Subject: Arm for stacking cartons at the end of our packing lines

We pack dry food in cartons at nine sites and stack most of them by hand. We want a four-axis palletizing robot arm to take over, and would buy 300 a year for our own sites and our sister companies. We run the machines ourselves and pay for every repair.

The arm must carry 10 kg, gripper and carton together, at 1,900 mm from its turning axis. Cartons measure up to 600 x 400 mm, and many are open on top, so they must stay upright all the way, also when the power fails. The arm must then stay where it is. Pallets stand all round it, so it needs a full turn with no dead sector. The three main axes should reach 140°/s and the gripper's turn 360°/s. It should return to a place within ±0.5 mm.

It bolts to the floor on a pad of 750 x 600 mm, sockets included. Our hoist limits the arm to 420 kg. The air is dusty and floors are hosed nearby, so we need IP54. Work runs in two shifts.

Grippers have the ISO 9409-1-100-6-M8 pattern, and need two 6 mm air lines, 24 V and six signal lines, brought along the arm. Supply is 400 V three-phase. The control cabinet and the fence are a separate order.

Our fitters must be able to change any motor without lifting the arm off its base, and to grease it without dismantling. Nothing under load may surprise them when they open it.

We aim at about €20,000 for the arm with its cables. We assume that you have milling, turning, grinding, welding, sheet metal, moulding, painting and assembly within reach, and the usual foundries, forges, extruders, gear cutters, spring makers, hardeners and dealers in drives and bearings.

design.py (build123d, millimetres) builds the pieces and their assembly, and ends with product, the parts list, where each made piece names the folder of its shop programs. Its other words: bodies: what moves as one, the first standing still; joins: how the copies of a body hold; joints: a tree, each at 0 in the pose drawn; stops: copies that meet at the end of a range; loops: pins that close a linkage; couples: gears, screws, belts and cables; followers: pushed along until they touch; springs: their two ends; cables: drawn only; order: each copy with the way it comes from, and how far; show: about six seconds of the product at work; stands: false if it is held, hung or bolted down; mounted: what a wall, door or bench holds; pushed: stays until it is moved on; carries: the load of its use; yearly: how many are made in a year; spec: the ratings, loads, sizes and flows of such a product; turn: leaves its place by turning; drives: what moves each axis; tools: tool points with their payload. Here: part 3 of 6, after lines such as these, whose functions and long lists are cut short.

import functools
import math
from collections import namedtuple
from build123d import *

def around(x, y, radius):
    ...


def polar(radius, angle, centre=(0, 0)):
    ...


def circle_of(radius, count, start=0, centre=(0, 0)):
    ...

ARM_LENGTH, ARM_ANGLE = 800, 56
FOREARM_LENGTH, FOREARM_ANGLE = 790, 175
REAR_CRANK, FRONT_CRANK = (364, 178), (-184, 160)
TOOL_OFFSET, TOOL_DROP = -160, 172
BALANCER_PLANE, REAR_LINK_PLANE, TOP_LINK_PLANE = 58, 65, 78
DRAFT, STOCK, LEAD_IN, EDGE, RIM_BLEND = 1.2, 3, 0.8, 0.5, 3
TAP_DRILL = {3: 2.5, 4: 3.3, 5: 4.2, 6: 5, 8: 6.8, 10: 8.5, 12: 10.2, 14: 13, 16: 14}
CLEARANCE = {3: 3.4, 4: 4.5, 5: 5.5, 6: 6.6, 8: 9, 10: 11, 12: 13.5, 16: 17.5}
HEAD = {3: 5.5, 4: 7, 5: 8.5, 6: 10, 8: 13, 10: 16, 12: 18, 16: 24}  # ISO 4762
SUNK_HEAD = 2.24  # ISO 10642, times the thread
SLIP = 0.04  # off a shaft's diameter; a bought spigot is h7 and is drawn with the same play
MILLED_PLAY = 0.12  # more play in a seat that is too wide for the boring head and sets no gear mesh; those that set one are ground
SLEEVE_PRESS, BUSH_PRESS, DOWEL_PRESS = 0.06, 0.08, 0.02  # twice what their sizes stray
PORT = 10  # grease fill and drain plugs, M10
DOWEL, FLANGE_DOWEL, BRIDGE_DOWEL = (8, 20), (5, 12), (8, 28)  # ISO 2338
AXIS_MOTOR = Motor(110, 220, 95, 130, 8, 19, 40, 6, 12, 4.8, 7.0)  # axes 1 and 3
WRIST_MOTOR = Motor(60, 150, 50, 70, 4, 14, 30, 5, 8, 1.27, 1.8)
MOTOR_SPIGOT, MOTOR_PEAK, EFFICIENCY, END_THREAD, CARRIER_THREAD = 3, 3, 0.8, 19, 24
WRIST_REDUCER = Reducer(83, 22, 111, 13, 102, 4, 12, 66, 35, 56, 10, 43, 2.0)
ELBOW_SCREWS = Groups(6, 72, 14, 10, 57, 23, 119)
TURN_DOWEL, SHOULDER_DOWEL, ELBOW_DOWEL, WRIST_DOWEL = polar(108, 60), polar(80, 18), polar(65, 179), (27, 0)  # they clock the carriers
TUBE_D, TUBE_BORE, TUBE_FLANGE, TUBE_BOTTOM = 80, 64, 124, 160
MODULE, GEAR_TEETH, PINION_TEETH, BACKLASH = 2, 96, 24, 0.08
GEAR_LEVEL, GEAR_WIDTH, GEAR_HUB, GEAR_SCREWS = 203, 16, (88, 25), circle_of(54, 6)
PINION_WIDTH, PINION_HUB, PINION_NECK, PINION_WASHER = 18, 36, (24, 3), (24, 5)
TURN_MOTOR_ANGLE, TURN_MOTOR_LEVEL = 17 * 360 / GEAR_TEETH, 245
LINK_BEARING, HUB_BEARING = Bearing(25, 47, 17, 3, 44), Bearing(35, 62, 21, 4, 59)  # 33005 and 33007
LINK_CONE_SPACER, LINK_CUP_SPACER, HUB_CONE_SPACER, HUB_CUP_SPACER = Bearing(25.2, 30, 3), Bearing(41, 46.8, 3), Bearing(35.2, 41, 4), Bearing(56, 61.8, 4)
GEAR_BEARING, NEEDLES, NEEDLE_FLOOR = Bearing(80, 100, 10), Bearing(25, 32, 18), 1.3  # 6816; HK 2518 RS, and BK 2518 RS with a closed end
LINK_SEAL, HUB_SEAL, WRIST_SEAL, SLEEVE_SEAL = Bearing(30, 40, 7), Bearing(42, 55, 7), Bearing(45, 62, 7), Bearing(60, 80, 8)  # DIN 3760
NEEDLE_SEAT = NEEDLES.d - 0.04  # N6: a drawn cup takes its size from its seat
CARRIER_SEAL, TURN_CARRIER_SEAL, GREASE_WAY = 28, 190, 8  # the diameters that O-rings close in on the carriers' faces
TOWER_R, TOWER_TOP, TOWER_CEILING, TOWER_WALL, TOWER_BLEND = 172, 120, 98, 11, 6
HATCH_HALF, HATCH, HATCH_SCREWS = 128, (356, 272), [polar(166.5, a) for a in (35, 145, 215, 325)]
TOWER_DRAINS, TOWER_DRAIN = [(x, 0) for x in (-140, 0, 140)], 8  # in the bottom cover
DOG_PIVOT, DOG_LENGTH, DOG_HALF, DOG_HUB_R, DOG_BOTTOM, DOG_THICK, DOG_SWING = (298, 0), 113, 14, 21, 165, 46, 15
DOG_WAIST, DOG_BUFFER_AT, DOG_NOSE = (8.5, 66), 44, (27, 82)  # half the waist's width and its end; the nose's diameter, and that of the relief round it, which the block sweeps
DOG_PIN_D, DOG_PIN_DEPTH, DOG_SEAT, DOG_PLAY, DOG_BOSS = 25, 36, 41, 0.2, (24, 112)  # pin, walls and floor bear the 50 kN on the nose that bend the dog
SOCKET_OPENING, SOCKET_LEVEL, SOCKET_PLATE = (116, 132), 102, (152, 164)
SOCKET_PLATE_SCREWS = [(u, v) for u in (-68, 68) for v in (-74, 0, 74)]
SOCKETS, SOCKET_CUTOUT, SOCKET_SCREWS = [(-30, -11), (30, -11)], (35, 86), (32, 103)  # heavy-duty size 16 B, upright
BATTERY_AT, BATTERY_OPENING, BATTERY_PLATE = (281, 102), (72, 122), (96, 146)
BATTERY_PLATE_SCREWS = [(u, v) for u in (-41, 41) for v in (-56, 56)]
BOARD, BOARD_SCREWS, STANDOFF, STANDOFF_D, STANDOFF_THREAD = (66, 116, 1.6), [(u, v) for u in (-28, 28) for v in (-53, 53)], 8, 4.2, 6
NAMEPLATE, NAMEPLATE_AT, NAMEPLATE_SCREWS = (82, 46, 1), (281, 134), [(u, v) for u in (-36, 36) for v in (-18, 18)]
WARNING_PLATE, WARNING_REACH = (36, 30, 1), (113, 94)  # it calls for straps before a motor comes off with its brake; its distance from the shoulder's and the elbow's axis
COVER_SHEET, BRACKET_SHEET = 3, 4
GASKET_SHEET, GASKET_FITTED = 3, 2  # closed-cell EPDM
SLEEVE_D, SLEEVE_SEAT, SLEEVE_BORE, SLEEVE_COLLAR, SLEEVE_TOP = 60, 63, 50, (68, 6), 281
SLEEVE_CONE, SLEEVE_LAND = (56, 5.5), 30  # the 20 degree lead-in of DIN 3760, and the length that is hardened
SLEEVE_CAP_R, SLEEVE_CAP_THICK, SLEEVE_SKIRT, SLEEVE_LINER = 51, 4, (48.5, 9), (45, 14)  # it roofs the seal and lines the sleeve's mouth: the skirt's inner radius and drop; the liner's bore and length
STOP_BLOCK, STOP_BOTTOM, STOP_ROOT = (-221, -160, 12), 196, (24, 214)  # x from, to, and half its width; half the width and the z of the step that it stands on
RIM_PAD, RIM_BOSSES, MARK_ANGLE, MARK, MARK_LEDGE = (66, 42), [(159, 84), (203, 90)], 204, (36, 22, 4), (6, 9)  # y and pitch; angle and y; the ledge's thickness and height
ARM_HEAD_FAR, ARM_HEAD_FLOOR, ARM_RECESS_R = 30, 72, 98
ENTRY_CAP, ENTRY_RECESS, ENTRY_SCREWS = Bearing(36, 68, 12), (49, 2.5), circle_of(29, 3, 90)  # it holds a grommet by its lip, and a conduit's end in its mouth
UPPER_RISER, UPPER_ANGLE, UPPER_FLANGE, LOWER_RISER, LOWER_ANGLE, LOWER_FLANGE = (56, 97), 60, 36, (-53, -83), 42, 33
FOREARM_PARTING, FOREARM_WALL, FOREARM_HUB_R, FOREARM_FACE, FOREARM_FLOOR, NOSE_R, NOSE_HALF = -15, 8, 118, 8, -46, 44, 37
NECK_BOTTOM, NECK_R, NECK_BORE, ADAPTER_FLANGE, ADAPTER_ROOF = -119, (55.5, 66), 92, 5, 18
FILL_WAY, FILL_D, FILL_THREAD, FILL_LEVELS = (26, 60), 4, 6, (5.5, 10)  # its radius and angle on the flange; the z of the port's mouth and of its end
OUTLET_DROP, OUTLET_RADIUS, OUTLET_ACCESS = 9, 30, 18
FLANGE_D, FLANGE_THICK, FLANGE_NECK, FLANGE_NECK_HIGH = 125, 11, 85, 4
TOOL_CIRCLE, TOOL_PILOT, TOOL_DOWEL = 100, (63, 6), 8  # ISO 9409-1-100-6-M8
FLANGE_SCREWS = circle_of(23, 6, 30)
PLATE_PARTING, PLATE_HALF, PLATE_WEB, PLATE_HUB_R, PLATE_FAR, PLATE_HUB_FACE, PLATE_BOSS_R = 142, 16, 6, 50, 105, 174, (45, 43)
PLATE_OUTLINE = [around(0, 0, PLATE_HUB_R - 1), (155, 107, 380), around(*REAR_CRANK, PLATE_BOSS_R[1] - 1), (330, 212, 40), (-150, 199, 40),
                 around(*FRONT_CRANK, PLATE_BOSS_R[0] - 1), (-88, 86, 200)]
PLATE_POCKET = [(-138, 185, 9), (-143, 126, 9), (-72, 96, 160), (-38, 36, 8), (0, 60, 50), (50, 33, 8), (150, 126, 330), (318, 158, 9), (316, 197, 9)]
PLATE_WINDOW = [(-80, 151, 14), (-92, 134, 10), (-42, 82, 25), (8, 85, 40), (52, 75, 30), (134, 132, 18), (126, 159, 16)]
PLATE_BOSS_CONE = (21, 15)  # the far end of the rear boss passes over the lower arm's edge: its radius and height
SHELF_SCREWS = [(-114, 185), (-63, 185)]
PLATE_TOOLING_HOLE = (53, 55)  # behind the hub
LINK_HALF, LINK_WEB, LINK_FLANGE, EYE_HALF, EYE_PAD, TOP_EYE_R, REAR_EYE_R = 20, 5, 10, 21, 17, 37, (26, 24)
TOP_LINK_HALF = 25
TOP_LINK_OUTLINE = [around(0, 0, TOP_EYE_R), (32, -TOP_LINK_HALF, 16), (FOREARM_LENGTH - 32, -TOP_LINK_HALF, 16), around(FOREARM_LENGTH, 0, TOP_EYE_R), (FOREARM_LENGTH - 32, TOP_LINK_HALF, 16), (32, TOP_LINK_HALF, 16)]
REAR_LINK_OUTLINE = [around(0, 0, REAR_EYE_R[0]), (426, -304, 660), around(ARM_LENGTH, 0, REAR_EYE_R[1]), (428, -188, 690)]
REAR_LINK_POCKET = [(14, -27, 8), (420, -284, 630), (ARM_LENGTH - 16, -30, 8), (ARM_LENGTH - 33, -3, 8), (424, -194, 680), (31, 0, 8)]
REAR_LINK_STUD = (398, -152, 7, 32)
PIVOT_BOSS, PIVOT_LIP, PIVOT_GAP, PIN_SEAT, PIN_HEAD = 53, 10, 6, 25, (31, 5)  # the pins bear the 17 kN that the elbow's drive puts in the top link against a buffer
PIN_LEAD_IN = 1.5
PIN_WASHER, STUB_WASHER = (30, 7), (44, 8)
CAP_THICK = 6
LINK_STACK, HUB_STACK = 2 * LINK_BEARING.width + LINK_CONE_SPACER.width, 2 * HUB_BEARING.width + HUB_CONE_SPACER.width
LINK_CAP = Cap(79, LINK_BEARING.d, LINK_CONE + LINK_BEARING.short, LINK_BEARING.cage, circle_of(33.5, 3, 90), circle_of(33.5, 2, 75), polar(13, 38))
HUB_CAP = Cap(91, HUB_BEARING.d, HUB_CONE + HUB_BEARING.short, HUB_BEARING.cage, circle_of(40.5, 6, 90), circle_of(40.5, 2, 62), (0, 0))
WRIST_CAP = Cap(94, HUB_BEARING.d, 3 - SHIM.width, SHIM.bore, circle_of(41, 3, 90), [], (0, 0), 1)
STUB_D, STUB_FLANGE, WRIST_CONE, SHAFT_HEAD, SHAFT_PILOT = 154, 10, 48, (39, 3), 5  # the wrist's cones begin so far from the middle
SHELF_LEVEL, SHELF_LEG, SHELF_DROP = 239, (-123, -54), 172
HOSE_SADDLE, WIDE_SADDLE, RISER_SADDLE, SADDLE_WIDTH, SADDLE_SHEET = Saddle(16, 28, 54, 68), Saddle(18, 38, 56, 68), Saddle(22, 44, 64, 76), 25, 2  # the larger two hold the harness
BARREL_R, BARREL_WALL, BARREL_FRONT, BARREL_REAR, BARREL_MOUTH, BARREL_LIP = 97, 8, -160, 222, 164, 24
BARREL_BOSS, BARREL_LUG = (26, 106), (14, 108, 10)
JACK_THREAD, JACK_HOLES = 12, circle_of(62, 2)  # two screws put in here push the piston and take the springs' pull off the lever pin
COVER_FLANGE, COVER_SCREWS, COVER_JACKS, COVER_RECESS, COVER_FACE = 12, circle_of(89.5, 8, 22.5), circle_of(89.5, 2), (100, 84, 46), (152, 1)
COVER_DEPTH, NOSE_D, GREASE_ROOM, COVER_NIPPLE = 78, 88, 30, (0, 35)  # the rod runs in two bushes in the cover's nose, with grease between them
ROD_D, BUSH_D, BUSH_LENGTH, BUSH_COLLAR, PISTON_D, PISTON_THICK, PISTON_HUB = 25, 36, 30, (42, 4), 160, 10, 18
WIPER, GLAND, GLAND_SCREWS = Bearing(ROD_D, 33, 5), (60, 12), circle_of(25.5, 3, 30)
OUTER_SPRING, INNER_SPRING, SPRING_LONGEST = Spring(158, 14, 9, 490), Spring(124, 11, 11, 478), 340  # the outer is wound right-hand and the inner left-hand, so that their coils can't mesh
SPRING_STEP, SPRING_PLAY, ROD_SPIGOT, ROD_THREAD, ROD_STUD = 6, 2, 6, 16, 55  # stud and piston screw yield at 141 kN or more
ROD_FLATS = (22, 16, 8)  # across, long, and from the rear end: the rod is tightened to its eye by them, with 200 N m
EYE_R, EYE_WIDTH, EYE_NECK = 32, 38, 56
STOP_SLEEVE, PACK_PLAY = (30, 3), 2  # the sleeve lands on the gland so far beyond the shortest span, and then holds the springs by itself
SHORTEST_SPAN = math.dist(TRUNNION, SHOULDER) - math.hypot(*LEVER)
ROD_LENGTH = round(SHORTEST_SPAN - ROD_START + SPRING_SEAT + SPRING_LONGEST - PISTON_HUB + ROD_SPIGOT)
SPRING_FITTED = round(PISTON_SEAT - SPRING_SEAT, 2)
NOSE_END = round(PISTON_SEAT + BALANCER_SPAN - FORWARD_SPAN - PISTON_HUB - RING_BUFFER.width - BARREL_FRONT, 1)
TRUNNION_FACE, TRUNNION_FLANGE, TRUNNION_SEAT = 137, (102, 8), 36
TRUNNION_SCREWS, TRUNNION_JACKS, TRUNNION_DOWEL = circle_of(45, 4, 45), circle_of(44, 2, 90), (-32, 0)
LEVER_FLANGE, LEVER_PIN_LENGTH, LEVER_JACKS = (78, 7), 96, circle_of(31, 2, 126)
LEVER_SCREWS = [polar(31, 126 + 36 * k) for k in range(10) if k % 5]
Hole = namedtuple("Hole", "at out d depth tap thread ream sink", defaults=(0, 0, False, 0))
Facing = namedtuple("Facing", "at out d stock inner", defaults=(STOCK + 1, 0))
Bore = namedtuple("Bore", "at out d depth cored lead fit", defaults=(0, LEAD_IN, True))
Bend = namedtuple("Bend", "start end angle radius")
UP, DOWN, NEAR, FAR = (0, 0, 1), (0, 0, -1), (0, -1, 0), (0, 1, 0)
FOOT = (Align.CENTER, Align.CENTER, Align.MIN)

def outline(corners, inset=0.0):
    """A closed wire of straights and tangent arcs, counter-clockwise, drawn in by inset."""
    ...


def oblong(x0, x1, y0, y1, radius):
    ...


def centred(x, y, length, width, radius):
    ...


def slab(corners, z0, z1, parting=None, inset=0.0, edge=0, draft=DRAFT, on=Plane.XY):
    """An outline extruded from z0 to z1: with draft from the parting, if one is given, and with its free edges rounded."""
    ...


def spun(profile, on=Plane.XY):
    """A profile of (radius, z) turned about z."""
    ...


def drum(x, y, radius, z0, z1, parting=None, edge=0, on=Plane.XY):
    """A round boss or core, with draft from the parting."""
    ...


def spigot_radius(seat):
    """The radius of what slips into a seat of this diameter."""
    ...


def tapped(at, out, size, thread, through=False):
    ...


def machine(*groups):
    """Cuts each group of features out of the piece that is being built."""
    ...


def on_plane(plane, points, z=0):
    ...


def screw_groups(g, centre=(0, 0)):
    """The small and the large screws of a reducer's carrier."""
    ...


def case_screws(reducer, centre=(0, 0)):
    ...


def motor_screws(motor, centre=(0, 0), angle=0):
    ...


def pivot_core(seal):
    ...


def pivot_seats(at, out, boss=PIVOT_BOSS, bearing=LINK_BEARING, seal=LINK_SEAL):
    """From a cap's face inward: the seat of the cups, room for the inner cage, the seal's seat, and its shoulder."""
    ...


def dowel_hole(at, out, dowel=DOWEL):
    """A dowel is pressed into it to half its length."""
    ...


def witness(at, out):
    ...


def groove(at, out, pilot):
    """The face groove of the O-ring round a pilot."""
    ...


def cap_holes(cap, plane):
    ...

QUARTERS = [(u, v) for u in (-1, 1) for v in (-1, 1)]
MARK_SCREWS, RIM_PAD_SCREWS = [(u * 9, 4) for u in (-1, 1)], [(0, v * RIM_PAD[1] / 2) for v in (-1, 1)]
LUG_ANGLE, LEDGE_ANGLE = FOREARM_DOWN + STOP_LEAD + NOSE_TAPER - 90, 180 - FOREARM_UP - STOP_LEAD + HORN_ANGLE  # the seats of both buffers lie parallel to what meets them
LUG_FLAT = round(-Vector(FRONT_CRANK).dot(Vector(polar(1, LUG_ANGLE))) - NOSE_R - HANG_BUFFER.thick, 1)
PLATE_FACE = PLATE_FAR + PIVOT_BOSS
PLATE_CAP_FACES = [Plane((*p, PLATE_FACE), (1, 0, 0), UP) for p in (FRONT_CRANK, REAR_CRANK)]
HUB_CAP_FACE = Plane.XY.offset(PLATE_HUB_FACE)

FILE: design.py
@functools.cache
def plate_casting():
    mid = PLATE_PARTING
    with BuildPart() as plate:
        add(slab(PLATE_OUTLINE, mid - PLATE_HALF, mid + PLATE_HALF - 1, mid, edge=3, draft=2))
        add([slab(PLATE_POCKET, mid + PLATE_WEB, mid + PLATE_HALF, mid + PLATE_HALF, edge=4, draft=12), slab(PLATE_POCKET, mid - PLATE_HALF - 1, mid - PLATE_WEB, mid - PLATE_HALF - 1, edge=4, draft=12)], mode=Mode.SUBTRACT)
        add([slab(PLATE_WINDOW, mid, mid + PLATE_HALF, mid, draft=-3), slab(PLATE_WINDOW, mid - PLATE_HALF, mid, mid, draft=-3)], mode=Mode.SUBTRACT)
        add(drum(0, 0, PLATE_HUB_R, PLATE_FAR - STOCK, PLATE_HUB_FACE + STOCK, mid))
        (small, high), far = PLATE_BOSS_CONE, PLATE_FAR - STOCK
        add([drum(*FRONT_CRANK, PLATE_BOSS_R[0], far, PLATE_FACE + STOCK, mid), drum(*REAR_CRANK, PLATE_BOSS_R[1], far + high, PLATE_FACE + STOCK, mid),
             Pos(*REAR_CRANK) * spun([(0, far), (small, far), (PLATE_BOSS_R[1] - 1, far + high), (0, far + high)])])
        add(slab(oblong(SHELF_LEG[0] + 1, SHELF_LEG[1] - 1, SHELF_DROP + 4, 197, 5), mid, PLATE_FACE, mid))
        add([drum(0, 0, pivot_core(HUB_SEAL) / 2, 90, 190), *(drum(*p, pivot_core(LINK_SEAL) / 2, 90, 190) for p in (FRONT_CRANK, REAR_CRANK))], mode=Mode.SUBTRACT)
    return plate.part


def plate_cuts():
    near = [Facing((0, 0, PLATE_HUB_FACE), UP, 2 * PLATE_HUB_R + 4), *pivot_seats((0, 0, PLATE_HUB_FACE), UP, PLATE_HUB_FACE - PLATE_FAR, HUB_BEARING, HUB_SEAL)]
    far = [Facing((0, 0, PLATE_FAR), DOWN, 2 * PLATE_HUB_R + 4)]
    for p, r in zip((FRONT_CRANK, REAR_CRANK), PLATE_BOSS_R):
        near += [Facing((*p, PLATE_FACE), UP, 2 * r + 4), *pivot_seats((*p, PLATE_FACE), UP)]
        far += [Facing((*p, PLATE_FAR), DOWN, 2 * r + 4)]
    return dict(near=near, far=far)


def shelf_holes():
    return [*(tapped((*p, PLATE_FACE), UP, 5, 2 * PLATE_HALF + 2, True) for p in SHELF_SCREWS), Hole((*PLATE_TOOLING_HOLE, PLATE_FACE), UP, CLEARANCE[5], 2 * PLATE_HALF + 2)]


def plate_holes():
    return [*shelf_holes(), *cap_holes(HUB_CAP, HUB_CAP_FACE), *(h for f in PLATE_CAP_FACES for h in cap_holes(LINK_CAP, f))]


def make_elbow_plate():
    with BuildPart() as plate:
        add(plate_casting())
        machine(*plate_cuts().values(), plate_holes())
    return plate.part


def ribbed_link(shape, pocket, length):
    """An I-section with a raised pad on both faces of each eye."""
    with BuildPart() as link:
        add(slab(shape, -LINK_HALF, LINK_HALF, 0, edge=2.5, draft=2))
        add([slab(pocket, LINK_WEB, LINK_HALF + 1, LINK_HALF + 1, edge=3, draft=6), slab(pocket, -LINK_HALF - 1, -LINK_WEB, -LINK_HALF - 1, edge=3, draft=6)], mode=Mode.SUBTRACT)
        add([drum(x, 0, EYE_PAD, -EYE_HALF - STOCK, EYE_HALF + STOCK, 0) for x in (0, length)])
    return link.part

@functools.cache
def top_link_casting():
    return ribbed_link(TOP_LINK_OUTLINE, centred(FOREARM_LENGTH / 2, 0, FOREARM_LENGTH - 2 * (TOP_EYE_R - 7), 2 * (TOP_LINK_HALF - LINK_FLANGE), 8), FOREARM_LENGTH)


def eye_pads(length, offset=0):
    """The near and the far pads of a link's eyes; the second eye may stand nearer by offset."""
    return ([Facing((0, 0, EYE_HALF), UP, 2 * EYE_PAD + 6), Facing((length, 0, offset + EYE_HALF), UP, 2 * EYE_PAD + 6 + 2 * offset)],
            [Facing((0, 0, -EYE_HALF), DOWN, 2 * EYE_PAD + 6), Facing((length, 0, offset - EYE_HALF), DOWN, 2 * EYE_PAD + 3)])


def eye_holes(pads):
    mouth = PIN_SEAT + 2 * LEAD_IN
    return [*(Hole(f.at, UP, PIN_SEAT, 2 * EYE_HALF + 2, ream=True, sink=mouth) for f in pads[0]), *(Hole(f.at, DOWN, PIN_SEAT - 0.5, 2, sink=mouth) for f in pads[1])]


TOP_LINK_PADS, REAR_LINK_PADS = eye_pads(FOREARM_LENGTH), eye_pads(ARM_LENGTH, TOP_LINK_PLANE - REAR_LINK_PLANE)


def make_top_link():
    with BuildPart() as link:
        add(top_link_casting())
        machine(*TOP_LINK_PADS, eye_holes(TOP_LINK_PADS))
    return link.part


@functools.cache
def rear_link_casting():
    x, y, r, high = REAR_LINK_STUD
    with BuildPart() as link:
        add(ribbed_link(REAR_LINK_OUTLINE, REAR_LINK_POCKET, ARM_LENGTH))
        add([drum(ARM_LENGTH, 0, REAR_EYE_R[1] - 2, 0, TOP_LINK_PLANE - REAR_LINK_PLANE + EYE_HALF + STOCK, 0), drum(x, y, r, 0, high, 0, edge=1.5)])
        add(drum(ARM_LENGTH, 0, EYE_PAD + 3, -EYE_HALF - 8, REAR_LINK_PADS[1][1].at[2] - STOCK, -EYE_HALF - 8), mode=Mode.SUBTRACT)
    return link.part


def make_rear_link():
    with BuildPart() as link:
        add(rear_link_casting())
        machine(*REAR_LINK_PADS, eye_holes(REAR_LINK_PADS))
    return link.part


ALONG_BARREL = Plane((0, 0, 0), (0, 1, 0), (1, 0, 0))
BARREL_MOUTH_FACE = Plane((BARREL_FRONT, 0, 0), (0, 1, 0), (-1, 0, 0))
BARREL_CAP_FACE = ALONG_BARREL.offset(BARREL_REAR)


def barrel_room(reach=0):
    mouth, inner, small, end = BARREL_MOUTH / 2 - STOCK, BARREL_R - BARREL_WALL, LINK_CAP.spigot / 2 - STOCK, BARREL_REAR - 17
    return spun([(0, BARREL_FRONT - 5 - reach), (mouth, BARREL_FRONT - 5 - reach), (mouth, BARREL_FRONT + BARREL_LIP), (inner, BARREL_FRONT + BARREL_LIP + 20), (inner, end - 4), (inner - 8, end + 4),
                 (48, end + 4), (42, end), (small, end), (small, BARREL_REAR + 5 + reach), (0, BARREL_REAR + 5 + reach)], ALONG_BARREL)


@functools.cache
def barrel_body():
    lug_r, lug_at, lug_thick = BARREL_LUG
    with BuildPart() as barrel:
        with BuildSketch(Plane.XY):
            with BuildLine():
                Polyline((BARREL_FRONT - STOCK, 0), (BARREL_FRONT - STOCK, BARREL_R), (BARREL_REAR - 3, BARREL_R), (BARREL_REAR - 1, 42), (BARREL_REAR + STOCK, 41), (BARREL_REAR + STOCK, 0), close=True)
            make_face()
            fillet([v for v in vertices() if v.X > 0 and v.Y > BARREL_R - 1], 9)
        revolve(axis=Axis.X)
        add(drum(0, 0, BARREL_BOSS[0] + 2, -BARREL_BOSS[1] - STOCK, BARREL_BOSS[1] + STOCK, 0))
        add(slab([(-36, BARREL_R - 5, 1), (36, BARREL_R - 5, 1), around(0, lug_at, lug_r)], -lug_thick / 2, lug_thick / 2, 0, draft=3))
    return barrel.part


@functools.cache
def barrel_casting():
    with BuildPart() as barrel:
        add(barrel_body())
        add(barrel_room(), mode=Mode.SUBTRACT)
    return barrel.part


def barrel_cuts():
    front, rear, side = tuple(BARREL_MOUTH_FACE.origin), tuple(BARREL_CAP_FACE.origin), BARREL_BOSS[1]
    boss = lambda v: [Facing((0, 0, v * side), (0, 0, v), 2 * BARREL_BOSS[0] + 6), Bore((0, 0, v * side), (0, 0, v), NEEDLE_SEAT, side - BARREL_R + BARREL_WALL + 3)]
    return dict(front=[Facing(front, (-1, 0, 0), 2 * BARREL_R + 4, 5, BARREL_MOUTH - 14), Bore(front, (-1, 0, 0), BARREL_MOUTH, BARREL_LIP + 7, BARREL_MOUTH - 2 * STOCK)],
                rear=[Facing(rear, (1, 0, 0), 88, 5), Bore(rear, (1, 0, 0), LINK_CAP.spigot, 18, LINK_CAP.spigot - 2 * STOCK)], near=boss(1), far=boss(-1))


def barrel_holes():
    return [*(tapped(p, (-1, 0, 0), 6, 15) for p in on_plane(BARREL_MOUTH_FACE, COVER_SCREWS)), *cap_holes(LINK_CAP, BARREL_CAP_FACE), Hole((0, BARREL_LUG[1], BARREL_LUG[2] / 2), UP, 10, BARREL_LUG[2] + 1),
            *(tapped(p, (1, 0, 0), JACK_THREAD, 16, True) for p in on_plane(BARREL_CAP_FACE, JACK_HOLES, -1))]


def make_balancer_barrel():
    with BuildPart() as barrel:
        add(barrel_casting())
        machine(*barrel_cuts().values(), barrel_holes())
    return barrel.part


# ======== Turned and milled pieces: a profile is (radius, z), from the axis or the bore round the outside
def broken(profile, size=EDGE):
    """The profile, counter-clockwise, with its outside corners chamfered."""
    if sum(a[0] * b[1] - b[0] * a[1] for a, b in zip(profile, profile[1:] + profile[:1])) < 0:
        profile = profile[::-1]
    points = []
    for a, b, c in zip(profile[-1:] + profile[:-1], profile, profile[1:] + profile[:1]):
        come, go = Vector(b) - Vector(a), Vector(c) - Vector(b)
        if b[0] > 0 and come.normalized().cross(go.normalized()).Z > 0.9 and min(come.length, go.length) > 2 * size:
            points += [tuple(Vector(b) - come.normalized() * size)[:2], tuple(Vector(b) + go.normalized() * size)[:2]]
        else:
            points.append(b)
    return points


def section(profile):
    return Face(Wire.make_polygon([(r, 0, z) for r, z in profile]))


def ring_profile(bore, d, length, start=0):
    return broken([(bore / 2, start), (d / 2, start), (d / 2, start + length), (bore / 2, start + length)])


def clear(points, size, top, depth, sunk=False):
    return [Hole((*p, top), UP, CLEARANCE[size], depth + 1, sink=round(SUNK_HEAD * size, 1) if sunk else 0) for p in points]


def cap_profile(cap):
    r = spigot_radius(cap.spigot)
    return broken([(0, cap.recess), (cap.bore / 2, cap.recess), (cap.bore / 2, -cap.length), (r, -cap.length), (r, 0), (cap.d / 2, 0), (cap.d / 2, CAP_THICK), (0, CAP_THICK)], 0.3)


def cap_drilling(cap):
    return [*clear(cap.screws, 4, CAP_THICK, CAP_THICK), *(tapped((*p, CAP_THICK), UP, 4, CAP_THICK + 2, True) for p in cap.jacks), tapped((*cap.plug, CAP_THICK), UP, 5, CAP_THICK + 2, True)]


def bearing_cap(cap):
    with BuildPart() as part:
        revolve(section(cap_profile(cap)), Axis.Z)
        machine(cap_drilling(cap))
    return part.part


def make_link_cap():
    return bearing_cap(LINK_CAP)


LUG_CAP_FLAT = 180 - LUG_ANGLE  # its angle on the cap


def make_lug_cap():
    with BuildPart() as cap:
        add(bearing_cap(LINK_CAP))
        split(bisect_by=Plane(polar(LUG_FLAT, LUG_CAP_FLAT), z_dir=polar(1, LUG_CAP_FLAT)), keep=Keep.BOTTOM)
    return cap.part


def make_hub_cap():
    return bearing_cap(HUB_CAP)


def make_wrist_cap():
    return bearing_cap(WRIST_CAP)


PIN_LENGTH = LINK_STACK + PIVOT_LIP + PIVOT_GAP + 2 * EYE_HALF - 1
LINK_PIN = broken([(0, -PIN_HEAD[1]), (PIN_HEAD[0] / 2, -PIN_HEAD[1]), (PIN_HEAD[0] / 2, 0), (LINK_BEARING.bore / 2, 0), (LINK_BEARING.bore / 2, LINK_STACK - 1), (spigot_radius(PIN_SEAT), LINK_STACK - 1),
                   (spigot_radius(PIN_SEAT), PIN_LENGTH - PIN_LEAD_IN), (spigot_radius(PIN_SEAT) - PIN_LEAD_IN, PIN_LENGTH), (0, PIN_LENGTH)])
LINK_PIN_HOLES = [tapped((0, 0, PIN_LENGTH), UP, 8, 20)]


def make_link_pin():
    with BuildPart() as pin:
        revolve(section(LINK_PIN), Axis.Z)
        machine(LINK_PIN_HOLES)
    return pin.part


def spacer(size):
    with BuildPart() as ring:
        with BuildSketch():
            Circle(size.d / 2)
            Circle(size.bore / 2, mode=Mode.SUBTRACT)
        extrude(amount=size.width)
    return ring.part


def make_link_cone_spacer():
    return spacer(LINK_CONE_SPACER)


def make_link_cup_spacer():
    return spacer(LINK_CUP_SPACER)


def make_hub_cone_spacer():
    return spacer(HUB_CONE_SPACER)


def make_hub_cup_spacer():
    return spacer(HUB_CUP_SPACER)


PIVOT_SLEEVE = ring_profile(PIN_SEAT, LINK_SEAL.bore, PIVOT_LIP + PIVOT_GAP)


def make_pivot_sleeve():
    with BuildPart() as sleeve:
        revolve(section(PIVOT_SLEEVE), Axis.Z)
    return sleeve.part


def washer_profile(washer, size):
    d, thick, head, hole = *washer, round(SUNK_HEAD * size, 1) / 2, CLEARANCE[size] / 2
    return broken([(hole, 0), (d / 2, 0), (d / 2, thick), (head, thick), (hole, thick - head + hole)])


def make_pin_washer():
    with BuildPart() as washer:
        revolve(section(washer_profile(PIN_WASHER, 8)), Axis.Z)
    return washer.part


def make_stub_washer():
    with BuildPart() as washer:
        revolve(section(washer_profile(STUB_WASHER, 10)), Axis.Z)
    return washer.part


def make_pinion_washer():
    with BuildPart() as washer:
        revolve(section(washer_profile(PINION_WASHER, 6)), Axis.Z)
    return washer.part


STUB_SHOULDER = PLATE_FAR + PIVOT_LIP - ARM_HEAD_FLOOR
STUB_LENGTH = STUB_SHOULDER + HUB_STACK - 1
STUB_R = spigot_radius(STUB_D - MILLED_PLAY)
ELBOW_STUB = broken([(0, 0), (STUB_R, 0), (STUB_R, STUB_FLANGE), (HUB_SEAL.bore / 2 + 4, STUB_FLANGE), (HUB_SEAL.bore / 2, STUB_FLANGE + 4),
                     (HUB_SEAL.bore / 2, STUB_SHOULDER), (HUB_BEARING.bore / 2, STUB_SHOULDER), (HUB_BEARING.bore / 2, STUB_LENGTH - PIN_LEAD_IN),
                     (HUB_BEARING.bore / 2 - PIN_LEAD_IN, STUB_LENGTH), (0, STUB_LENGTH)])
ELBOW_STUB_HOLES = [tapped((0, 0, STUB_LENGTH), UP, 10, 20), *(h for size, points in zip((ELBOW_SCREWS.small, ELBOW_SCREWS.large), screw_groups(ELBOW_SCREWS)) for h in clear(points, size, STUB_FLANGE, STUB_FLANGE))]


def make_elbow_stub():
    with BuildPart() as stub:
        revolve(section(ELBOW_STUB), Axis.Z)
        machine(ELBOW_STUB_HOLES)
    return stub.part


SHAFT_HALF = WRIST_CONE + HUB_BEARING.width  # head and washer clamp cones, spacers and nose between them
SHAFT_END = SHAFT_PILOT + 1 - SHAFT_HALF
WRIST_SHAFT = broken([(0, SHAFT_END), (HUB_BEARING.bore / 2 - PIN_LEAD_IN, SHAFT_END), (HUB_BEARING.bore / 2, SHAFT_END + PIN_LEAD_IN), (HUB_BEARING.bore / 2, SHAFT_HALF), (SHAFT_HEAD[0] / 2, SHAFT_HALF),
                      (SHAFT_HEAD[0] / 2, SHAFT_HALF + SHAFT_HEAD[1]), (0, SHAFT_HALF + SHAFT_HEAD[1])])
WRIST_SHAFT_HOLES = [tapped((0, 0, SHAFT_END), DOWN, 8, 22)]


def make_wrist_shaft():
    with BuildPart() as shaft:
        revolve(section(WRIST_SHAFT), Axis.Z)
        machine(WRIST_SHAFT_HOLES)
    return shaft.part


SUNK_8, PILOT_R = round(SUNK_HEAD * 8, 1) / 2, HUB_BEARING.bore / 2 - 0.1
SHAFT_WASHER = broken([(CLEARANCE[8] / 2, -SHAFT_PILOT), (PILOT_R, -SHAFT_PILOT), (PILOT_R, 0), (SHAFT_HEAD[0] / 2, 0), (SHAFT_HEAD[0] / 2, SHAFT_HEAD[1]), (SUNK_8, SHAFT_HEAD[1]),
                       (CLEARANCE[8] / 2, SHAFT_HEAD[1] - SUNK_8 + CLEARANCE[8] / 2)])


def make_shaft_washer():
    with BuildPart() as washer:
        revolve(section(SHAFT_WASHER), Axis.Z)
    return washer.part


WRIST_SPACER_RING = ring_profile(HUB_BEARING.bore + SLIP, WRIST_SEAL.bore, WRIST_CONE - NOSE_HALF)


def make_wrist_spacer():
    with BuildPart() as spacer:
        revolve(section(WRIST_SPACER_RING), Axis.Z)
    return spacer.part


JOURNAL_D = NEEDLES.bore - SLIP
TRUNNION_SHOULDER, TRUNNION_TIP = BARREL_BOSS[1] + 0.3 - TRUNNION_FACE, BARREL_BOSS[1] - NEEDLES.width + 2 * NEEDLE_FLOOR - TRUNNION_FACE
TRUNNION_PIN = broken([(0, TRUNNION_TIP), (JOURNAL_D / 2, TRUNNION_TIP), (JOURNAL_D / 2, TRUNNION_SHOULDER), (spigot_radius(TRUNNION_SEAT), TRUNNION_SHOULDER), (spigot_radius(TRUNNION_SEAT), 0),
                       (TRUNNION_FLANGE[0] / 2, 0), (TRUNNION_FLANGE[0] / 2, TRUNNION_FLANGE[1]), (0, TRUNNION_FLANGE[1])])
TRUNNION_PIN_HOLES = [*clear(TRUNNION_SCREWS, 5, TRUNNION_FLANGE[1], TRUNNION_FLANGE[1]), *clear([TRUNNION_DOWEL], 8, TRUNNION_FLANGE[1], TRUNNION_FLANGE[1]),
                      *(tapped((*p, TRUNNION_FLANGE[1]), UP, 5, TRUNNION_FLANGE[1] + 2, True) for p in TRUNNION_JACKS),
                      Hole((0, 0, TRUNNION_FLANGE[1]), UP, TAP_DRILL[6], TRUNNION_FLANGE[1] - TRUNNION_TIP + 1, 6, 10)]  # grease goes into the closed cup and out at its seal


def make_trunnion_pin():
    with BuildPart() as pin:
        revolve(section(TRUNNION_PIN), Axis.Z)
        machine(TRUNNION_PIN_HOLES)
    return pin.part


LEVER_PIN_PROFILE = broken([(0, -LEVER_PIN_LENGTH), (JOURNAL_D / 2 - PIN_LEAD_IN, -LEVER_PIN_LENGTH), (JOURNAL_D / 2, 2 * PIN_LEAD_IN - LEVER_PIN_LENGTH), (JOURNAL_D / 2, 0),
                            (LEVER_FLANGE[0] / 2, 0), (LEVER_FLANGE[0] / 2, LEVER_FLANGE[1]), (0, LEVER_FLANGE[1])])
LEVER_PIN_HOLES = [*clear(LEVER_SCREWS, 6, LEVER_FLANGE[1], LEVER_FLANGE[1]), *(tapped((*p, LEVER_FLANGE[1]), UP, 6, LEVER_FLANGE[1] + 2, True) for p in LEVER_JACKS)]


def make_lever_pin():
    with BuildPart() as pin:
        revolve(section(LEVER_PIN_PROFILE), Axis.Z)
        machine(LEVER_PIN_HOLES)
    return pin.part


OUTER_SEAT_R, INNER_SEAT_R = ((s.outer - 2 * s.wire - SPRING_PLAY) / 2 for s in (OUTER_SPRING, INNER_SPRING))
RECESS_FLOOR = COVER_RECESS[2] - COVER_FLANGE
CROSS_WAY = Plane((COVER_NIPPLE[0], INNER_SEAT_R, COVER_DEPTH - 8), z_dir=FAR)
COVER_SPIGOT_R = spigot_radius(BARREL_MOUTH - MILLED_PLAY)
FRONT_COVER = broken([(COVER_FACE[0] / 2, -COVER_FLANGE), (BARREL_R, -COVER_FLANGE), (BARREL_R, 0), (COVER_SPIGOT_R, 0), (COVER_SPIGOT_R, SPRING_STEP), (OUTER_SEAT_R, SPRING_STEP),
                      (OUTER_SEAT_R, 2 * SPRING_STEP), (INNER_SEAT_R, 2 * SPRING_STEP), (INNER_SEAT_R, COVER_DEPTH), (NOSE_D / 2, COVER_DEPTH), (NOSE_D / 2, NOSE_END), (BUSH_D / 2, NOSE_END),
                      (BUSH_D / 2, NOSE_END - BUSH_LENGTH - 1), (GREASE_ROOM / 2, NOSE_END - BUSH_LENGTH - 1), (GREASE_ROOM / 2, RECESS_FLOOR + BUSH_LENGTH + 1), (BUSH_D / 2, RECESS_FLOOR + BUSH_LENGTH + 1),
                      (BUSH_D / 2, RECESS_FLOOR), (COVER_RECESS[1] / 2, RECESS_FLOOR), (COVER_RECESS[1] / 2, 2 * SPRING_STEP), (COVER_RECESS[0] / 2, COVER_FACE[1] - COVER_FLANGE),
                      (COVER_FACE[0] / 2, COVER_FACE[1] - COVER_FLANGE)], LEAD_IN)
FRONT_COVER_HOLES = [*clear(COVER_SCREWS, 6, 0, COVER_FLANGE), *(tapped((*p, 0), UP, 6, COVER_FLANGE + 2, True) for p in COVER_JACKS), *(tapped((*p, RECESS_FLOOR), DOWN, 4, 11) for p in GLAND_SCREWS),
                     Hole((*COVER_NIPPLE, RECESS_FLOOR), DOWN, TAP_DRILL[6], CROSS_WAY.origin.Z + 2 - RECESS_FLOOR, 6, 8), Hole(tuple(CROSS_WAY.origin), FAR, TAP_DRILL[5], INNER_SEAT_R - GREASE_ROOM / 2 + 1, 5, 9)]


def make_front_cover():
    with BuildPart() as cover:
        revolve(section(FRONT_COVER), Axis.Z)
        machine(FRONT_COVER_HOLES)
    return cover.part


BUSH_BORE = ROD_D + 0.1  # closes by 0.06 when pressed in, and runs on ground shafting, which comes at its size
GUIDE_BUSH = broken([(BUSH_BORE / 2, -BUSH_LENGTH), ((BUSH_D + BUSH_PRESS) / 2, -BUSH_LENGTH), ((BUSH_D + BUSH_PRESS) / 2, 0), (BUSH_COLLAR[0] / 2, 0),
                     (BUSH_COLLAR[0] / 2, BUSH_COLLAR[1]), (BUSH_BORE / 2, BUSH_COLLAR[1])])


def make_guide_bush():
    with BuildPart() as bush:
        revolve(section(GUIDE_BUSH), Axis.Z)
    return bush.part


WIPER_TOP = BUSH_COLLAR[1] + WIPER.width
GLAND_PROFILE = broken([(BUSH_COLLAR[0] / 2 + 0.1, 0), (GLAND[0] / 2, 0), (GLAND[0] / 2, GLAND[1]), (ROD_D / 2 + 0.5, GLAND[1]), (ROD_D / 2 + 0.5, WIPER_TOP), (WIPER.d / 2, WIPER_TOP),
                        (WIPER.d / 2, BUSH_COLLAR[1] + 0.2), (BUSH_COLLAR[0] / 2 + 0.1, BUSH_COLLAR[1] + 0.2)])
GLAND_HOLES = clear(GLAND_SCREWS, 4, GLAND[1], GLAND[1])


def make_gland():
    with BuildPart() as gland:
        revolve(section(GLAND_PROFILE), Axis.Z)
        machine(GLAND_HOLES)
    return gland.part


STOP_SLEEVE_LENGTH = round(SHORTEST_SPAN - PACK_PLAY - EYE_NECK + BARREL_FRONT + RECESS_FLOOR - GLAND[1])
STOP_SLEEVE_PROFILE = broken([(CLEARANCE[ROD_THREAD] / 2, 0), (STOP_SLEEVE[0] / 2, 0), (STOP_SLEEVE[0] / 2, STOP_SLEEVE_LENGTH), (ROD_D / 2 + 0.1, STOP_SLEEVE_LENGTH), (ROD_D / 2 + 0.1, STOP_SLEEVE[1]),
                              (CLEARANCE[ROD_THREAD] / 2, STOP_SLEEVE[1])])


def make_stop_sleeve():
    with BuildPart() as sleeve:
        revolve(section(STOP_SLEEVE_PROFILE), Axis.Z)
    return sleeve.part


PISTON = broken([(ROD_D / 2 + 0.25, -PISTON_HUB), (INNER_SEAT_R, -PISTON_HUB), (INNER_SEAT_R, -SPRING_STEP), (OUTER_SEAT_R, -SPRING_STEP), (OUTER_SEAT_R, 0), (PISTON_D / 2, 0), (PISTON_D / 2, PISTON_THICK),
                 (HEAD[ROD_THREAD] / 2 + 2, PISTON_THICK), (HEAD[ROD_THREAD] / 2 + 2, 0), (CLEARANCE[ROD_THREAD] / 2, 0), (CLEARANCE[ROD_THREAD] / 2, ROD_SPIGOT - PISTON_HUB), (ROD_D / 2 + 0.25, ROD_SPIGOT - PISTON_HUB)])


def make_piston_plate():
    with BuildPart() as piston:
        revolve(section(PISTON), Axis.Z)
    return piston.part


ROD_HOLES = [tapped((0, 0, 0), DOWN, ROD_THREAD, 32), tapped((0, 0, ROD_LENGTH), UP, ROD_THREAD, 32)]
ROD_FLAT_FACES = [Plane((u * ROD_FLATS[0] / 2, 0, ROD_LENGTH - ROD_FLATS[2] - ROD_FLATS[1] / 2), UP, (u, 0, 0)) for u in (-1, 1)]


def make_balancer_rod():
    with BuildPart() as rod:
        Cylinder(ROD_D / 2, ROD_LENGTH, align=FOOT)
        with Locations(*ROD_FLAT_FACES):
            Box(ROD_FLATS[1], ROD_D, ROD_D, align=FOOT, mode=Mode.SUBTRACT)
        machine(ROD_HOLES)
    return rod.part


EYE_OUTLINE = [around(0, 0, EYE_R), (EYE_R - 1, -15, 10), (EYE_NECK, -15, 1), (EYE_NECK, 15, 1), (EYE_R - 1, 15, 10)]
EYE_CUTS = [Bore((0, 0, EYE_WIDTH / 2), UP, NEEDLE_SEAT, EYE_WIDTH + 1), Bore((0, 0, -EYE_WIDTH / 2), DOWN, NEEDLE_SEAT, LEAD_IN, NEEDLE_SEAT)]
EYE_NIPPLE = Plane((0, -EYE_R, 0), z_dir=NEAR)  # grease enters between the two cups and leaves at their seals
EYE_HOLES = [tapped((EYE_NECK, 0, 0), (1, 0, 0), ROD_THREAD, 27), Hole(tuple(EYE_NIPPLE.origin), NEAR, TAP_DRILL[6], EYE_R - NEEDLES.d / 2 + 1, 6, 8)]


def make_rod_eye():
    with BuildPart() as eye:
        extrude(Face(outline(EYE_OUTLINE)), EYE_WIDTH / 2, both=True)
        machine(EYE_CUTS, EYE_HOLES)
    return eye.part


DOG_FLANK = [(DOG_HUB_R, DOG_WAIST[0], 11), (DOG_WAIST[1], DOG_WAIST[0], 11), (DOG_WAIST[1] + 6, DOG_HALF, 3)]
DOG_OUTLINE = [around(0, 0, DOG_HUB_R), *((x, -y, r) for x, y, r in DOG_FLANK), around(DOG_LENGTH, 0, DOG_HALF), *DOG_FLANK[::-1]]
DOG_SHANK = STOP_BOTTOM - STOCK - DOG_BOTTOM
DOG_CUTS = [Bore((0, 0, DOG_THICK), UP, PIN_WASHER[0] + 2, DOG_THICK - DOG_SEAT, lead=0, fit=False), Facing((DOG_LENGTH, 0, DOG_SHANK), UP, DOG_NOSE[1], DOG_THICK - DOG_SHANK + 1, DOG_NOSE[0])]
DOG_BUFFER_FACES = [Plane((DOG_BUFFER_AT, v * DOG_WAIST[0], DOG_THICK / 2), (1, 0, 0), (0, v, 0)) for v in (-1, 1)]
DOG_HOLES = [Hole((0, 0, 0), DOWN, DOG_PIN_D, DOG_SEAT + 1, ream=True, sink=DOG_PIN_D + 2 * LEAD_IN)]


def make_stop_dog():
    with BuildPart() as dog:
        extrude(Face(outline(DOG_OUTLINE)), DOG_THICK, UP)
        machine(DOG_CUTS, DOG_HOLES)
    return dog.part


DOG_PIN_TOP, DOG_PIN_RADII = DOG_SEAT + DOG_PLAY, ((DOG_PIN_D + SLEEVE_PRESS) / 2, spigot_radius(DOG_PIN_D - SLIP))
DOG_PIN = broken([(0, -DOG_PIN_DEPTH), (DOG_PIN_RADII[0] - LEAD_IN, -DOG_PIN_DEPTH), (DOG_PIN_RADII[0], 3 - DOG_PIN_DEPTH), (DOG_PIN_RADII[0], -1), (DOG_PIN_RADII[1], -1), (DOG_PIN_RADII[1], DOG_PIN_TOP), (0, DOG_PIN_TOP)])
DOG_PIN_HOLES = [tapped((0, 0, DOG_PIN_TOP), UP, 8, 20)]


def make_dog_pin():
    with BuildPart() as pin:
        revolve(section(DOG_PIN), Axis.Z)
        machine(DOG_PIN_HOLES)
    return pin.part


def coil(spring, length):
    with BuildPart() as part:
        with BuildSketch():
            Circle(spring.outer / 2)
            Circle(spring.outer / 2 - spring.wire, mode=Mode.SUBTRACT)
        extrude(amount=length)
    return part.part


def make_outer_spring():
    return coil(OUTER_SPRING, SPRING_FITTED)


def make_inner_spring():
    return coil(INNER_SPRING, SPRING_FITTED - 2 * SPRING_STEP)


FLANGE_TOP, FLANGE_SEAT = FLANGE_THICK + FLANGE_NECK_HIGH, TOOL_DROP + NECK_BOTTOM - ADAPTER_FLANGE - WRIST_REDUCER.face
TOOL_FLANGE = broken([(0, TOOL_PILOT[1]), (TOOL_PILOT[0] / 2, TOOL_PILOT[1]), (TOOL_PILOT[0] / 2, 0), (FLANGE_D / 2, 0), (FLANGE_D / 2, FLANGE_THICK), (FLANGE_NECK / 2, FLANGE_THICK),
                      (FLANGE_NECK / 2, FLANGE_TOP), (WRIST_REDUCER.carrier / 2, FLANGE_TOP), (WRIST_REDUCER.carrier / 2, FLANGE_SEAT), (0, FLANGE_SEAT)])
FILL_MOUTH, FILL_END = (Vector(*polar(r, FILL_WAY[1]), z) for r, z in zip((FLANGE_D / 2, FILL_WAY[0]), FILL_LEVELS))
FILL_FACE = Plane(FILL_MOUTH, z_dir=FILL_MOUTH - FILL_END)

TOOL_FLANGE_HOLES = [*(tapped((*p, 0), DOWN, 8, FLANGE_THICK + 3, True) for p in circle_of(TOOL_CIRCLE / 2, 6, 30)), Hole((TOOL_CIRCLE / 2, 0, 0), DOWN, TOOL_DOWEL, FLANGE_THICK + 1, ream=True),
                     *(Hole((*p, TOOL_PILOT[1]), DOWN, CLEARANCE[6], FLANGE_SEAT - TOOL_PILOT[1] + 1, sink=round(SUNK_HEAD * 6, 1)) for p in FLANGE_SCREWS),
                     dowel_hole((*WRIST_DOWEL, FLANGE_SEAT), UP, FLANGE_DOWEL), witness((-FLANGE_D / 2, 0, FLANGE_THICK / 2), (-1, 0, 0)),
                     tapped(tuple(FILL_MOUTH), tuple(FILL_FACE.z_dir), FILL_THREAD, 9), Hole(tuple(FILL_MOUTH), tuple(FILL_FACE.z_dir), FILL_D - 1, (FILL_MOUTH - FILL_END).length),
                     Hole((*polar(*FILL_WAY), FLANGE_SEAT), UP, FILL_D, FLANGE_SEAT - FILL_LEVELS[1] + 0.5)]


def make_tool_flange():
    with BuildPart() as flange:
        revolve(section(TOOL_FLANGE), Axis.Z)
        machine(TOOL_FLANGE_HOLES)
    return flange.part


ADAPTER_TOP = WRIST_REDUCER.motor
MOTOR_ADAPTER = broken([(WRIST_REDUCER.body / 2, 0), (NECK_R[0], 0), (NECK_R[0], ADAPTER_FLANGE), (spigot_radius(NECK_BORE), ADAPTER_FLANGE), (spigot_radius(NECK_BORE), ADAPTER_TOP), (WRIST_MOTOR.pilot / 2, ADAPTER_TOP),
                        (WRIST_MOTOR.pilot / 2, ADAPTER_TOP - ADAPTER_ROOF), (WRIST_REDUCER.body / 2, ADAPTER_TOP - ADAPTER_ROOF)])
OUTLET_FACE = Plane((0, NECK_BORE / 2, ADAPTER_TOP - OUTLET_DROP), z_dir=FAR)
MOTOR_ADAPTER_HOLES = [*clear(case_screws(WRIST_REDUCER), 4, ADAPTER_FLANGE, ADAPTER_FLANGE), *(tapped((*p, ADAPTER_TOP), UP, 4, 9.5) for p in motor_screws(WRIST_MOTOR)),
                       Hole(tuple(OUTLET_FACE.origin), FAR, TAP_DRILL[PORT], NECK_BORE / 2 - OUTLET_RADIUS + 1, PORT, 12.5), Hole((0, OUTLET_RADIUS, ADAPTER_TOP - ADAPTER_ROOF), DOWN, GREASE_WAY - 2, ADAPTER_ROOF - OUTLET_DROP)]
MOTOR_ADAPTER_GROOVES = [groove((0, 0, ADAPTER_TOP), UP, WRIST_MOTOR.pilot)]


def make_motor_adapter():
    with BuildPart() as adapter:
        revolve(section(MOTOR_ADAPTER), Axis.Z)
        machine(MOTOR_ADAPTER_GROOVES, MOTOR_ADAPTER_HOLES)
    return adapter.part


SLEEVE_LENGTH, SLEEVE_GRIP = SLEEVE_TOP - TOWER_CEILING, TOWER_TOP - TOWER_CEILING - 4
CABLE_SLEEVE = broken([(SLEEVE_BORE / 2, -SLEEVE_COLLAR[1]), (SLEEVE_COLLAR[0] / 2, -SLEEVE_COLLAR[1]), (SLEEVE_COLLAR[0] / 2, 0), ((SLEEVE_SEAT + SLEEVE_PRESS) / 2, 0), ((SLEEVE_SEAT + SLEEVE_PRESS) / 2, SLEEVE_GRIP),
                       (spigot_radius(SLEEVE_D), SLEEVE_GRIP), (spigot_radius(SLEEVE_D), SLEEVE_LENGTH - SLEEVE_CONE[1]), (SLEEVE_CONE[0] / 2, SLEEVE_LENGTH), (SLEEVE_BORE / 2, SLEEVE_LENGTH)], 0.9)


def make_cable_sleeve():
    with BuildPart() as sleeve:
        revolve(section(CABLE_SLEEVE), Axis.Z)
    return sleeve.part


def bell_mouth(bore, top, flare):
    """The corners of a mouth that cables bend over, from its face into the bore."""
    return [(bore / 2 + flare, top), (bore / 2 + flare / 4, top - flare / 2), (bore / 2, top - 1.25 * flare)]


LINER_R = (SLEEVE_BORE + BUSH_PRESS) / 2
SLEEVE_CAP = broken([(SLEEVE_LINER[0] / 2, -SLEEVE_LINER[1]), (LINER_R, -SLEEVE_LINER[1]), (LINER_R, -SLEEVE_SKIRT[1]), (SLEEVE_CAP_R, -SLEEVE_SKIRT[1]), (SLEEVE_CAP_R, SLEEVE_CAP_THICK - 2),
                     (SLEEVE_CAP_R - 4, SLEEVE_CAP_THICK), *bell_mouth(SLEEVE_LINER[0], SLEEVE_CAP_THICK, 4)], LEAD_IN)
SLEEVE_CAP_HOLLOW = [(LINER_R, -SLEEVE_SKIRT[1]), (SLEEVE_SKIRT[0], -SLEEVE_SKIRT[1]), (SLEEVE_SKIRT[0], 0), (LINER_R, 0)]


def make_sleeve_cap():
    with BuildPart() as cap:
        revolve(section(SLEEVE_CAP), Axis.Z)
        revolve(section(SLEEVE_CAP_HOLLOW), Axis.Z, mode=Mode.SUBTRACT)
    return cap.part


ENTRY_CAP_PROFILE = broken([(ENTRY_CAP.bore / 2, ENTRY_RECESS[1]), (ENTRY_RECESS[0] / 2, ENTRY_RECESS[1]), (ENTRY_RECESS[0] / 2, 0), (ENTRY_CAP.d / 2, 0), (ENTRY_CAP.d / 2, ENTRY_CAP.width),
                            *bell_mouth(ENTRY_CAP.bore, ENTRY_CAP.width, 4)])
ENTRY_CAP_HOLES = clear(ENTRY_SCREWS, 4, ENTRY_CAP.width, ENTRY_CAP.width)


def make_grommet_cap():
    with BuildPart() as cap:
        revolve(section(ENTRY_CAP_PROFILE), Axis.Z)
        machine(ENTRY_CAP_HOLES)
    return cap.part


def tip_radius(teeth):
    return MODULE * (teeth + 2) / 2


def toothed(teeth):
    """The outline of a spur gear with a 20 degree involute, a tooth on +x."""
    pitch = MODULE * teeth / 2
    base, root, tip = pitch * math.cos(math.radians(20)), pitch - 1.25 * MODULE, tip_radius(teeth)
    involute = lambda r: math.tan(math.acos(base / r)) - math.acos(base / r)
    half = lambda r: math.degrees((math.pi * MODULE / 2 - BACKLASH) / (2 * pitch) + involute(pitch) - involute(max(r, base)))
    low, step, edges = max(base, root), 360 / teeth, []
    for k in range(teeth):
        at = lambda r, side, turn=k * step: polar(r, turn + side * half(r))
        flank = lambda side: [Edge.make_three_point_arc(at(low, side), at((low + tip) / 2, side), at(tip, side))] + ([Edge.make_line(at(root, side), at(low, side))] if low > root else [])
        edges += [*flank(-1), Edge.make_three_point_arc(at(tip, -1), polar(tip, k * step), at(tip, 1)), *flank(1),
                  Edge.make_three_point_arc(at(root, 1), polar(root, (k + 0.5) * step), at(root, -1, (k + 1) * step))]
    return Face(Wire(edges))


GEAR_BLANK = broken([(TUBE_D / 2, 0), (tip_radius(GEAR_TEETH), 0), (tip_radius(GEAR_TEETH), GEAR_WIDTH), (GEAR_HUB[0] / 2, GEAR_WIDTH), (GEAR_HUB[0] / 2, GEAR_HUB[1]), (TUBE_D / 2, GEAR_HUB[1])])
GEAR_HOLES = clear(GEAR_SCREWS, 6, GEAR_WIDTH, GEAR_WIDTH, True)


def make_centre_gear():
    with BuildPart() as gear:
        extrude(toothed(GEAR_TEETH), GEAR_WIDTH, UP)
        revolve(section([(r, z) for r, z in GEAR_BLANK if z > GEAR_WIDTH - 1 and r < GEAR_HUB[0]] + [(TUBE_D / 2, GEAR_WIDTH)]), Axis.Z)
        machine([Bore((0, 0, 0), DOWN, TUBE_D, GEAR_WIDTH + 1, lead=EDGE)], GEAR_HOLES)
    return gear.part


def key_top(motor):
    return motor.shaft / 2 + motor.key * 5 / 12  # DIN 6885


PINION_LENGTH = TURN_MOTOR_LEVEL - MOTOR_SPIGOT - GEAR_LEVEL + 1  # an end screw draws its neck against the shaft's shoulder
PINION_BOSS = [(PINION_HUB / 2, PINION_LENGTH - PINION_NECK[1]), (PINION_NECK[0] / 2, PINION_LENGTH - PINION_NECK[1]), (PINION_NECK[0] / 2, PINION_LENGTH)]
PINION_BLANK = broken([(AXIS_MOTOR.shaft / 2, 0), (tip_radius(PINION_TEETH), 0), (tip_radius(PINION_TEETH), PINION_WIDTH), (PINION_HUB / 2, PINION_WIDTH), *PINION_BOSS, (AXIS_MOTOR.shaft / 2, PINION_LENGTH)])
KEYWAY_TOP = key_top(AXIS_MOTOR) + 0.3


def make_pinion():
    with BuildPart() as pinion:
        extrude(toothed(PINION_TEETH), PINION_WIDTH, UP)
        revolve(section(broken([(0, 1), (PINION_HUB / 2, 1), *PINION_BOSS, (0, PINION_LENGTH)])), Axis.Z)
        machine([Bore((0, 0, PINION_LENGTH), UP, AXIS_MOTOR.shaft, PINION_LENGTH + 1, lead=EDGE), Bore((0, 0, 0), DOWN, AXIS_MOTOR.shaft, 1, lead=EDGE)])
        Box(KEYWAY_TOP, AXIS_MOTOR.key, PINION_LENGTH, align=(Align.MIN, Align.CENTER, Align.MIN), mode=Mode.SUBTRACT)
    return pinion.part


MARK_OUTLINE, MARK_TICK = centred(0, 0, MARK[0], MARK[1], 2), ((MARK_LEDGE[0] - MARK[1]) / 2, 0.6)
MARK_HOLES = clear(MARK_SCREWS, 4, MARK[2], MARK[2])


def make_zero_mark():
    (y, deep), (ledge, high) = MARK_TICK, MARK_LEDGE
    with BuildPart() as mark:
        extrude(Face(outline(MARK_OUTLINE)), high, UP)
        with BuildSketch(Plane.YZ):
            Polygon((y - deep, high), (y, high - deep), (y + deep, high), align=None)
            with Locations((y + ledge / 2, MARK[2])):
                Rectangle(MARK[1], high, align=Align.MIN)
        extrude(amount=MARK[0], both=True, mode=Mode.SUBTRACT)
        machine(MARK_HOLES)
    return mark.part


# ======== Sheet pieces: a flat blank with its cut-outs, folded; the flap of a bend lies left of its line
Sheet = namedtuple("Sheet", "thick outline holes windows bends taps", defaults=((), (), (), ()))


def k_factor(radius, thick):
    return 0.38 if radius <= thick else 0.43 if radius <= 3 * thick else 0.5


def allowance(angle, radius, thick):
    return math.radians(abs(angle)) * (radius + k_factor(radius, thick) * thick)


def bend_frame(bend):
    way = (Vector(bend.end) - Vector(bend.start)).normalized()
    return Plane((Vector(bend.start) + Vector(bend.end)) / 2, (-way.Y, way.X, 0), UP).location


def bend_move(bend, thick):
    """Where a bend takes its flap."""
    half, centre = allowance(bend.angle, bend.radius, thick) / 2, thick + bend.radius if bend.angle > 0 else -bend.radius
    return bend_frame(bend) * Pos(-half, 0, centre) * Rot(0, -bend.angle, 0) * Pos(-half, 0, -centre) * bend_frame(bend).inverse()


def on_flap(bend, point):
    local = (bend_frame(bend).inverse() * Pos(*point)).position
    return local.X > 0 and abs(local.Y) < math.dist(bend.start, bend.end) / 2


def folded_place(sheet, point):
    """Where a point on the blank's upper face comes to lie."""
    place = Pos(*point, sheet.thick)
    for bend in reversed(sheet.bends):
        place = bend_move(bend, sheet.thick) * place if on_flap(bend, point) else place
    return place


def sheet_taps(sheet):
    planes = [(Plane(folded_place(sheet, p)), size) for p, size in sheet.taps]
    return [tapped(tuple(f.origin), tuple(f.z_dir), size, sheet.thick + 2, True) for f, size in planes]


def folded(sheet):
    t, flaps = sheet.thick, []
    with BuildPart() as blank:
        with BuildSketch():
            add(Face(outline(sheet.outline)))
            for point, d in sheet.holes:
                with Locations(point):
                    Circle(d / 2, mode=Mode.SUBTRACT)
            for window in sheet.windows:
                add(Face(outline(window)), mode=Mode.SUBTRACT)
        extrude(amount=t)
    flat = blank.part
    for bend in reversed(sheet.bends):
        half, width, frame = allowance(bend.angle, bend.radius, t) / 2, math.dist(bend.start, bend.end), bend_frame(bend)
        beyond = lambda x: frame * Solid.make_box(300, width + 0.2, t + 2, Plane((x, -width / 2 - 0.1, -1)))
        centre, way, move = t + bend.radius if bend.angle > 0 else -bend.radius, -math.copysign(1, bend.angle), bend_move(bend, t)
        knee = Solid.revolve(Face(Wire.make_polygon([(-half, v * width / 2, z) for v, z in ((-1, 0), (1, 0), (1, t), (-1, t))])), abs(bend.angle), Axis((-half, 0, centre), (0, way, 0)))
        middle = tuple(frame.position)[:2]
        flaps = [(p, move * s if on_flap(bend, p) else s) for p, s in flaps] + [(middle, move * (flat & beyond(half))), (middle, frame * knee)]
        flat = flat - beyond(-half)
    with BuildPart() as part:
        add([flat, *(s for _, s in flaps)])
        if sheet.taps:
            machine(sheet_taps(sheet))
    return part.part


def across(x, width, angle, radius, way=1):
    return Bend((x, way * width / 2), (x, -way * width / 2), angle, radius)


def holes_for(points, size):
    return [(p, CLEARANCE[size]) for p in points]


SOCKET_SCREW_PLACES = [(x + u * SOCKET_SCREWS[0] / 2, y + v * SOCKET_SCREWS[1] / 2) for x, y in SOCKETS for u, v in QUARTERS]
CONNECTOR_PLATE = Sheet(BRACKET_SHEET, centred(0, 0, *SOCKET_PLATE, 5), holes_for(SOCKET_PLATE_SCREWS, 5), [centred(*p, *SOCKET_CUTOUT, 2) for p in SOCKETS], taps=[(p, 4) for p in SOCKET_SCREW_PLACES])
CONNECTOR_GASKET = Sheet(GASKET_SHEET, centred(0, 0, *SOCKET_PLATE, 5), holes_for(SOCKET_PLATE_SCREWS, 5), [centred(0, 0, *SOCKET_OPENING, 8)])
BATTERY_COVER = Sheet(COVER_SHEET, centred(0, 0, *BATTERY_PLATE, 5), holes_for(BATTERY_PLATE_SCREWS, 4) + [(p, STANDOFF_D) for p in BOARD_SCREWS])
BATTERY_GASKET = Sheet(GASKET_SHEET, centred(0, 0, *BATTERY_PLATE, 5), holes_for(BATTERY_PLATE_SCREWS, 4), [centred(0, 0, *BATTERY_OPENING, 5)])
BOTTOM_COVER = Sheet(COVER_SHEET, centred(0, 0, *HATCH, 60), holes_for(HATCH_SCREWS, 5) + [(p, TOWER_DRAIN) for p in TOWER_DRAINS])
NAMEPLATE_SHEET = Sheet(NAMEPLATE[2], centred(0, 0, *NAMEPLATE[:2], 2), holes_for(NAMEPLATE_SCREWS, 3))
WARNING_SHEET = Sheet(WARNING_PLATE[2], centred(0, 0, *WARNING_PLATE[:2], 2))
UPPER_SADDLE, LOWER_SADDLE = (UPPER_RISER[1] + 20, 0), (LOWER_RISER[1] - 18, 0)
saddle_taps = lambda at, angle=0, saddle=HOSE_SADDLE: [(polar(v * saddle.pitch / 2, 90 + angle, at), 4) for v in (-1, 1)]
